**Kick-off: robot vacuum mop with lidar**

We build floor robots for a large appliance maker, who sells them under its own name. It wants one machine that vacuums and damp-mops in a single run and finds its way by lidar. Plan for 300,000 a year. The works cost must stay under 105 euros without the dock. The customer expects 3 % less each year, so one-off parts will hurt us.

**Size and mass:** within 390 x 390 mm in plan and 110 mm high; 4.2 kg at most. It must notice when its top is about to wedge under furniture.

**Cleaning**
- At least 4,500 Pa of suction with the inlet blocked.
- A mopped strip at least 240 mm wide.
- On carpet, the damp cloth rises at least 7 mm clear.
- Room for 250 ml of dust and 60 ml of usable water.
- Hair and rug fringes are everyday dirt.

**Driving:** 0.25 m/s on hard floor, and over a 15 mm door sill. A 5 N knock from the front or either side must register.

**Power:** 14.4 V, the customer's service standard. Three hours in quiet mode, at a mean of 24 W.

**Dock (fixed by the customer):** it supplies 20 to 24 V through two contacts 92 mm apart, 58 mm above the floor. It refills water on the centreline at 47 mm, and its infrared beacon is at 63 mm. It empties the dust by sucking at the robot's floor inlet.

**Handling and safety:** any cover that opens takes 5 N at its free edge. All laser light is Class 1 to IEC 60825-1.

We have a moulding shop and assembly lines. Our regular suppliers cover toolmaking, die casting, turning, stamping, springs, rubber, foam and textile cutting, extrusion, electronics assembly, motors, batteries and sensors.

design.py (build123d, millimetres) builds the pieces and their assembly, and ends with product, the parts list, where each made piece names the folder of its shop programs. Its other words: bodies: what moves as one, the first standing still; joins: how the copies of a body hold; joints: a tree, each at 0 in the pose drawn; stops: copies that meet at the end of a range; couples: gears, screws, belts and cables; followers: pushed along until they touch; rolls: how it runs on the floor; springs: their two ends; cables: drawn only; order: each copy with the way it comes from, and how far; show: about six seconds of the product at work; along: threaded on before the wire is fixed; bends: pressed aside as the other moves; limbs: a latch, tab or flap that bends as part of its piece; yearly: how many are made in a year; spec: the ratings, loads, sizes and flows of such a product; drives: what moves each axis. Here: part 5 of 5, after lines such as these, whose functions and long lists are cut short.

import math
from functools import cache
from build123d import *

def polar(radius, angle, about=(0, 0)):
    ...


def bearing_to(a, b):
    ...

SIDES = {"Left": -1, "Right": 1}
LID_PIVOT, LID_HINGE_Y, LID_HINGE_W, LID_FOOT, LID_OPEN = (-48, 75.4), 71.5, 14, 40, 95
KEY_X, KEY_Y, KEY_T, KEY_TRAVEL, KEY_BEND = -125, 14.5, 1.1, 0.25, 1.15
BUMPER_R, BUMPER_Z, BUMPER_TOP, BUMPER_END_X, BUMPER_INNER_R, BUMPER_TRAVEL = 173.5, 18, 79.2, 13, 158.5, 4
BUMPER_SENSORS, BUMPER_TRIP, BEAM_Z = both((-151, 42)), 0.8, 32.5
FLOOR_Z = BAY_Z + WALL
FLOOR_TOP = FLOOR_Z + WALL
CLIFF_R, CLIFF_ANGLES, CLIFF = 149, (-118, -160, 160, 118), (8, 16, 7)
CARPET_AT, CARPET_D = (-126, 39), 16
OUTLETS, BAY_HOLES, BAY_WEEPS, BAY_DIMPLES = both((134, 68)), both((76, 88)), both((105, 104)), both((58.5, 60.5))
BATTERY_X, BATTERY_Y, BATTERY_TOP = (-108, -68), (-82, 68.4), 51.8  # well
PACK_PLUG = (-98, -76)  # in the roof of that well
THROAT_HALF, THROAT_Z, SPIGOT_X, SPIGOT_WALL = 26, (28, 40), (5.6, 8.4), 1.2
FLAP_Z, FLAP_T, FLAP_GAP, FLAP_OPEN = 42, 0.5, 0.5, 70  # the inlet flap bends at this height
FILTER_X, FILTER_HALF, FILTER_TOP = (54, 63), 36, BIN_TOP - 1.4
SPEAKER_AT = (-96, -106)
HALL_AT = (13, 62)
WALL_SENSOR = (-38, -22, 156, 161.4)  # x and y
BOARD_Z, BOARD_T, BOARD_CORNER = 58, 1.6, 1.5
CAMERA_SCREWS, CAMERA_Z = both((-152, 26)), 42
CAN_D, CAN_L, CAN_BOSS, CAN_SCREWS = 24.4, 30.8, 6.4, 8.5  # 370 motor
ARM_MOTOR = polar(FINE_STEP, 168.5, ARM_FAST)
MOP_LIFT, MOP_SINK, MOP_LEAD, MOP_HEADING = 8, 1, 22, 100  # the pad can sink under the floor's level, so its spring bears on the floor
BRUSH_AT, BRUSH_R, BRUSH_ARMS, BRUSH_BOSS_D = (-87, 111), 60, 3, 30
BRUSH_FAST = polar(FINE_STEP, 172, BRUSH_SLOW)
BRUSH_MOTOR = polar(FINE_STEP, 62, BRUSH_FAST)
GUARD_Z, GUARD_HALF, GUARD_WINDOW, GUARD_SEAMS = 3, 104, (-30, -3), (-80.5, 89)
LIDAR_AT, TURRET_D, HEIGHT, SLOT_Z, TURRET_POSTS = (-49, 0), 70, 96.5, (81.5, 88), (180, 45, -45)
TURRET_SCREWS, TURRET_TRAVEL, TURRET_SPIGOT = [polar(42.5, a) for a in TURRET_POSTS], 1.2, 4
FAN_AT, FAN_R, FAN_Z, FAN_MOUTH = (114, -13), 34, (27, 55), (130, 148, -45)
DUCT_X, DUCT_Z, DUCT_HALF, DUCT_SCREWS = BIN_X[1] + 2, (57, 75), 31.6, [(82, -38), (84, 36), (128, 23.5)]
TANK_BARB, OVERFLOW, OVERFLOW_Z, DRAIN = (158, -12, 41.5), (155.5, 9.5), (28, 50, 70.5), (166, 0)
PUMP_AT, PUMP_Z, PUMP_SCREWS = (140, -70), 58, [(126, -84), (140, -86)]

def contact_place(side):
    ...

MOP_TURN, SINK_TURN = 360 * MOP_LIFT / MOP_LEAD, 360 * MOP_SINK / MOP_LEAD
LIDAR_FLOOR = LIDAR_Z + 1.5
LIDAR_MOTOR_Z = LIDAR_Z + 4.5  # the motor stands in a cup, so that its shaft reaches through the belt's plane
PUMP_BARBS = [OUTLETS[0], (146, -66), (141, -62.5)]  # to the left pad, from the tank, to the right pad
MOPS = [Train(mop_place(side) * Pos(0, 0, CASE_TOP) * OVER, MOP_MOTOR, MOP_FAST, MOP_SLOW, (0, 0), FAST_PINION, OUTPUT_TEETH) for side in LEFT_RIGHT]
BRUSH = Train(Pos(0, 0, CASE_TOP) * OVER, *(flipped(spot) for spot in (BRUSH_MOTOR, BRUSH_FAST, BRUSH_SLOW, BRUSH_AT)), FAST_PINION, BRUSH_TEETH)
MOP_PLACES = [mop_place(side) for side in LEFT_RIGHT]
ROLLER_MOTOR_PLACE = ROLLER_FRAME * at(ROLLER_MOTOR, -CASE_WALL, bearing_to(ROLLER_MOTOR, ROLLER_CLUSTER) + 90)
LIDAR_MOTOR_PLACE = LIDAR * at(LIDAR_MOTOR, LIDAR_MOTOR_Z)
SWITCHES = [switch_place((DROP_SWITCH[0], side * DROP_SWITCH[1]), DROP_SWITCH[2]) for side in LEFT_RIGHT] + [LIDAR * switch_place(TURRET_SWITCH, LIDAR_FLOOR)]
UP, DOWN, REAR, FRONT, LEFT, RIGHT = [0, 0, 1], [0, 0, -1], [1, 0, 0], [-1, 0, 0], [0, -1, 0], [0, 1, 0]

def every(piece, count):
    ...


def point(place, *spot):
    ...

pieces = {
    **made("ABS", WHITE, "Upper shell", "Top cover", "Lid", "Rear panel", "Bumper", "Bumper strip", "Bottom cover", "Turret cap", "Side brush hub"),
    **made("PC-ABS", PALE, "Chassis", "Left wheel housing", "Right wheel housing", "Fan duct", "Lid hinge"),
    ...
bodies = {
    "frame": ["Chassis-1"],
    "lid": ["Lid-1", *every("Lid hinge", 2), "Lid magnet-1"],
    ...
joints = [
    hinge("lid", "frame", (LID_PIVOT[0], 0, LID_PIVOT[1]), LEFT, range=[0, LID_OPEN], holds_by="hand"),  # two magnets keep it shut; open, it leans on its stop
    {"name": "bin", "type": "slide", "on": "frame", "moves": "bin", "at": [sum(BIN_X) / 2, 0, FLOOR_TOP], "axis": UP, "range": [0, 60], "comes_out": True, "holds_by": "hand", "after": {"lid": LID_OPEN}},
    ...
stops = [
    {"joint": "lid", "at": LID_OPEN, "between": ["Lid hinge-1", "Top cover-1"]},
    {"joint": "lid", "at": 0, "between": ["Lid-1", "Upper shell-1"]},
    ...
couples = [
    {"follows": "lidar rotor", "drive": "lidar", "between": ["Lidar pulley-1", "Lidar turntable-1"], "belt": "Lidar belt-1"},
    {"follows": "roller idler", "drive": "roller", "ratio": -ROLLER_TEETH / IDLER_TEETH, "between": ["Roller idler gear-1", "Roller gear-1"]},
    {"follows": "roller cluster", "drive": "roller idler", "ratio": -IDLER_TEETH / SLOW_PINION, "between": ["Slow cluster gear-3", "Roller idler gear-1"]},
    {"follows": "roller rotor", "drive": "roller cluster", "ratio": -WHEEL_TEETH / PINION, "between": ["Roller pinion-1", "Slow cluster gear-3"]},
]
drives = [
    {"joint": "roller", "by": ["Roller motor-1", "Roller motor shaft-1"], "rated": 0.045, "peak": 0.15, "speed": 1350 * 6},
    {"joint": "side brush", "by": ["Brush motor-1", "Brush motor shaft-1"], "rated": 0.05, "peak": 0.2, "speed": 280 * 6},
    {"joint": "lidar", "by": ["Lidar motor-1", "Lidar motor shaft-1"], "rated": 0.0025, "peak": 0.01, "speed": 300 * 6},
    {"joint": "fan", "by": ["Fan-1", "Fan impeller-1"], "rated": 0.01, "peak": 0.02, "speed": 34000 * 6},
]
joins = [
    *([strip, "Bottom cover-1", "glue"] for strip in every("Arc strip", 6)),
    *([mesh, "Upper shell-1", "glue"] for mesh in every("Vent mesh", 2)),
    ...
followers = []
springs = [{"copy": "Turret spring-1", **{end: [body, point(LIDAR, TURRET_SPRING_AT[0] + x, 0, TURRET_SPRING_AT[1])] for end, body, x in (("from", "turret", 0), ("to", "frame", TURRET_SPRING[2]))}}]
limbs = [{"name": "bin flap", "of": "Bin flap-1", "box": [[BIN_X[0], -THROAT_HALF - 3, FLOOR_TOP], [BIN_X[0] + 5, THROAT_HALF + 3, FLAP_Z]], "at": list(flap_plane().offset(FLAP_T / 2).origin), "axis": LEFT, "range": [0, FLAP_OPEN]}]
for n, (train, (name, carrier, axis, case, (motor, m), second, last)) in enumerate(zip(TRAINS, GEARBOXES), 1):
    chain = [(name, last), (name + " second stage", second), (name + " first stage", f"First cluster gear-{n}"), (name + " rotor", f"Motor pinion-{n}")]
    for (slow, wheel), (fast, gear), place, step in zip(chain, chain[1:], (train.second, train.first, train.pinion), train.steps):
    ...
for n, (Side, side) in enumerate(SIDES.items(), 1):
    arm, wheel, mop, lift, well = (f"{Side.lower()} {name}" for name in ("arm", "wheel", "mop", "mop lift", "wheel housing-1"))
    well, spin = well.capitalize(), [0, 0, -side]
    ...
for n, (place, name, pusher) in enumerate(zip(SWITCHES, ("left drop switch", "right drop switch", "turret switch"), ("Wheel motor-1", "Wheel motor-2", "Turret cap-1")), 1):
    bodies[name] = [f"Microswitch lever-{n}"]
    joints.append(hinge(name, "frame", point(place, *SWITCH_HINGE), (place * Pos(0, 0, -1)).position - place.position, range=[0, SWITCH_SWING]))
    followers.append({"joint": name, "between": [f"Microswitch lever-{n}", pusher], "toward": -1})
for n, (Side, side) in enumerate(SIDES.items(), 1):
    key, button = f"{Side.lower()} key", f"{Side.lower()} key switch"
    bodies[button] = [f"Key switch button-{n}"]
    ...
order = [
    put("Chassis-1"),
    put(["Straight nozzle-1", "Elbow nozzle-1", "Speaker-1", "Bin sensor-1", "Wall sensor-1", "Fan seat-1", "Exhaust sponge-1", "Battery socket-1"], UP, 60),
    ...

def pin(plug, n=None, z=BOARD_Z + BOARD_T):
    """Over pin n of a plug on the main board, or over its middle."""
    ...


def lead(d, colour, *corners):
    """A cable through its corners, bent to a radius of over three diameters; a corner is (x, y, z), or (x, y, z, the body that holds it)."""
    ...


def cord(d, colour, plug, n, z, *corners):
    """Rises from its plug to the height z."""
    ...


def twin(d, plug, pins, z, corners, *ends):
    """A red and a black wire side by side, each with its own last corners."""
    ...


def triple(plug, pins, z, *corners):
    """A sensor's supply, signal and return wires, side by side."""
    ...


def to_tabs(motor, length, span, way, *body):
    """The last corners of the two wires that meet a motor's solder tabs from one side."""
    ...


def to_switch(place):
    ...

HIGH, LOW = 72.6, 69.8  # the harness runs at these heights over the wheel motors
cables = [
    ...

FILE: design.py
    cord(1.2, "black", "dock", 1, 67.5, (-84, -103.4, 67.5), (-60, -103.4, LOW), (126, -103.4, LOW), (*polar(169.6, -37), 58), (*polar(169.6, -29), 50.4), (*polar(165, -24), 50.4),
         point(contact_place(-1), -9, -8, -8), point(contact_place(-1), -4.6, 0, -8)),
    cord(1.2, "red", "charge", 1, LOW, (-62, 97.4, LOW), (100, 97.4, LOW), (114, 101, LOW), (*polar(167, 37), 62), (*polar(167.5, 29), 49.8), (*polar(167.5, 22), 49.8), point(contact_place(1), -4.6, 0, -8)),
    *triple("bin", (1, 2, 3), HIGH, (-66, 96, HIGH), (HALL_AT[0], 96, HIGH), (*HALL_AT, HIGH), (*HALL_AT, FLOOR_TOP + 11)),
    cord(1.6, "blue", "wall", None, 67.5, (-84, 80, 67.5), (-74, 120, 55), (-63, 143, 45), (-52, 157, 45), (WALL_SENSOR[0], sum(WALL_SENSOR[2:]) / 2, 45)),
    cord(1.6, "yellow", "carpet", None, 69, (-138, 66, 69), (-138, 66, 46), (-134, 52, 32), (*CARPET_AT, 32), (*CARPET_AT, FLOOR_Z)),
    cord(1.6, "blue", "obstacle", None, 69, (-158.5, 18, 69), (-158.5, 18, CAMERA_Z + 17)),
    cord(1.5, "blue", "lidar", 4, 68, (-63.5, 57, 68), (-63.5, 57, 50), (-63.5, 12, 50), (LIDAR_AT[0] - 2.6, 0, 50), (LIDAR_AT[0] - 2.6, 0, LIDAR_FLOOR - 0.4)),
    *twin(1, "lidar", (1, 2), 66, [(-63.5, 61, 66), (-63.5, 61, LIDAR_MOTOR_Z - 14.6)], *to_tabs(LIDAR_MOTOR_PLACE, 13.9, 8.1, (0, 8, 0))),
    *twin(1, "turret", (1, 2), 67, [(-62, -47, 67), (9.7, -47, 67), (9.7, -30, 63.4)], *to_switch(SWITCHES[2])),
    *twin(1.2, "roller", (1, 2), 68, [(-63.5, -36.5, 68)], *([(-63.5 + 0.5 * way, -36.5, end[1][2]), *end] for way, end in zip((1, -1), to_tabs(ROLLER_MOTOR_PLACE, 41.9, 9.2, (-7, 0, 0), "roller housing")))),
    *twin(1.2, "brush", (1, 2), 73.3, [(-111, 86, 73.3)], *to_tabs(BRUSH.motor, CAN_L, 8.1, (*polar(14, bearing_to(BRUSH_MOTOR, BRUSH_FAST)), 0))),
    *twin(1, "speaker", (1, 2), 67, [(-116, -78, 67), (-104, -102, 60)], *([(x, y, 45), (x, y, FLOOR_TOP + 2.6)] for x, y in (polar(9, a, SPEAKER_AT) for a in (135, 165)))),
    # water: tank to pump, pump to each pad
    lead(3, "clear", (TANK_BARB[0], TANK_BARB[1] - 5, TANK_BARB[2]), (TANK_BARB[0], -52, TANK_BARB[2]), (*PUMP_BARBS[1], TANK_BARB[2]), (*PUMP_BARBS[1], PUMP_Z - 4)),
    lead(3, "clear", (*PUMP_BARBS[0], PUMP_Z - 4), (*OUTLETS[0], FLOOR_TOP + 7)),
    lead(3, "clear", (*PUMP_BARBS[2], PUMP_Z - 4), (*PUMP_BARBS[2], 33), (123.5, -60, 29.5), (123.5, -43, 29.5), (146, -32, 29.5), (146, 10, 29.5),
         (*polar(25, -80, OUTLETS[1]), 29.5), (*polar(8, -80, OUTLETS[1]), 29.5)),
]
for n, (d, colour) in enumerate(((1.8, "red"), (1, "white"), (1.8, "black"))):  # from the board to the socket, and the pack's own leads with a loop to draw it out by
    x, y, back, low = PACK_PLUG[0] + 4 * (n - 1), PACK_PLUG[1], -77.2 - 2.4 * n, 19.2 + 2.4 * n
    start, bow = pin("battery", n + 1, BOARD_Z + BOARD_T + 2), -91 - 2.4 * n  # this plug goes in from the side, since an upright one would stand higher than the shell
    cables += [lead(d, colour, start, (start[0], bow, start[2]), (x - 11, bow, 67.5), (x - 11, y, 67.5), (x, y, 67.5), (x, y, BATTERY_TOP + 5)),
               lead(d, colour, (x, y, BATTERY_TOP - 14), (x, y, low), (back, y, low), (back, y, 46), (back, -68, 46))]
for n, (Side, s) in enumerate(SIDES.items()):
    side, encoder, mop = Side.lower(), (ARM_MOTOR[0] - 11, s * 94.6, ARM_MOTOR[1]), MOP_PLACES[n]
    near, far = polar(CLIFF_R, s * 160), polar(CLIFF_R, s * 118)
    cables += [
        *(cord(1.6, colour, f"{side} wheel", number, 67 + up, (-80 + up, s * 94.6, 67 + up), (-76 + up / 2, s * 94.6, 47 + 2 * up), (-64, s * 94.6, 56 + up, f"{side} arm"),
               (*encoder[:2], encoder[2] + up, f"{side} arm")) for colour, number, up in (("red", 1.5, 1), ("black", 4.5, -1))),  # motor's pair and encoder's four
        *twin(1, f"{side} wheel", (7, 8), HIGH, [(-64, s * 92, HIGH), (-2, s * 92, HIGH), (4, s * 97, 62)], *to_switch(SWITCHES[n])),
        *twin(1.2, f"{side} mop", (1, 2), HIGH, [(-90, s * 82, HIGH), (-78, s * 103.6, HIGH), (72, s * 103.6, HIGH)], *to_tabs(MOPS[n].motor, CAN_L, 8.1, (*polar(-15, s * MOP_HEADING), 0))),
        *triple(f"{side} mop", (3, 4, 5), HIGH, (-76, s * 100.6, HIGH), (72, s * 100.6, HIGH), point(mop, 14, s * 16, 74), point(mop, -7.1, s * 16, 74.2), point(mop, -7.1, s * 1.3, 74.3)),
        cord(1.6, "blue", f"{side} side cliff", None, 66, (-112, s * 84, 66), (-86, s * 97, 64.5), (*far, 50), (*far, FLOOR_Z)),
        cord(1.6, "blue", f"{side} front cliff", None, 68, (-147, s * 57, 68), (-147, s * 57, 50), (*near, 40), (*near, FLOOR_Z)),
        *triple(f"{side} bumper", (1, 2, 3), 67, (BUMPER_SENSORS[n][0], s * 48.4, 67), (BUMPER_SENSORS[n][0], s * 48.4, BEAM_Z + 2.5)),
    ]


def running(roll=0, turns=0, **more):
    """Every brush, both mops and the lidar at work."""
    return {"roll": roll, "left mop": 360 * turns, "right mop": 360 * turns, "side brush": 360 * turns, "roller": 720 * turns, "lidar": 540 * turns, "fan": 1440 * turns, **more}


product = {
    "name": "Robot vacuum mop with lidar",
    "yearly": 300000,
    "pieces": pieces, "bodies": bodies, "joins": joins, "joints": joints, "stops": stops, "couples": couples, "followers": followers, "springs": springs, "limbs": limbs, "drives": drives,
    "bends": [["Suction duct-1", "Roller housing-1"], *([tuft, wheel] for tuft in every("Bristle tuft", BRUSH_ARMS) for wheel in ("Tyre-2", "Wheel hub-2"))],
    "rolls": {"along": FRONT, "wheels": [["left wheel", "Tyre-1"], ["right wheel", "Tyre-2"], ["caster wheel", "Caster wheel-1"]]},
    "cables": cables,
    "order": order,
    "show": [
        {"move": {"left key": KEY_BEND}, "seconds": 0.2},
        {"move": {"left key": 0}, "seconds": 0.2},
        {"move": {"bin flap": FLAP_OPEN}, "seconds": 0.2},
        {"move": running(300, 3), "seconds": 3, "steady": True},
        {"move": {"bumper": BUMPER_TRAVEL, "turret": TURRET_TRAVEL}, "seconds": 0.3},
        {"move": {"bumper": 0, "turret": 0, "bin flap": 0, "roll": 260, "lidar": 1800}, "seconds": 0.5},
        {"move": {"left mop": 1080 - MOP_TURN, "right mop": 1080 - MOP_TURN, "left mop lift": MOP_TURN, "right mop lift": MOP_TURN, "lidar": 2160}, "seconds": 1},
        {"move": {"lid": LID_OPEN}, "seconds": 1},
        {"move": {"bin": 60}, "seconds": 0.8},
    ],
    "spec": {"grams": 3700, "size": [353, 350, 96.5], "volts": 14.4, "watts": 24, "run_hours": 3,
             "flows": [{"of": "air", "in": [GUARD_WINDOW[1] - 2, 0, GUARD_Z + 1], "out": [FILTER_X[0] - 4, 0, sum(THROAT_Z) / 2], "open": {"bin flap": FLAP_OPEN}},  # floor to the filter
                       {"of": "air", "in": [FILTER_X[1] + 3, 0, sum(DUCT_Z) / 2], "out": [sum(FAN_MOUTH[:2]) / 2, FAN_MOUTH[2] + 3, FAN_Z[1] - 8]}]},  # filter to the fan's mouth
}
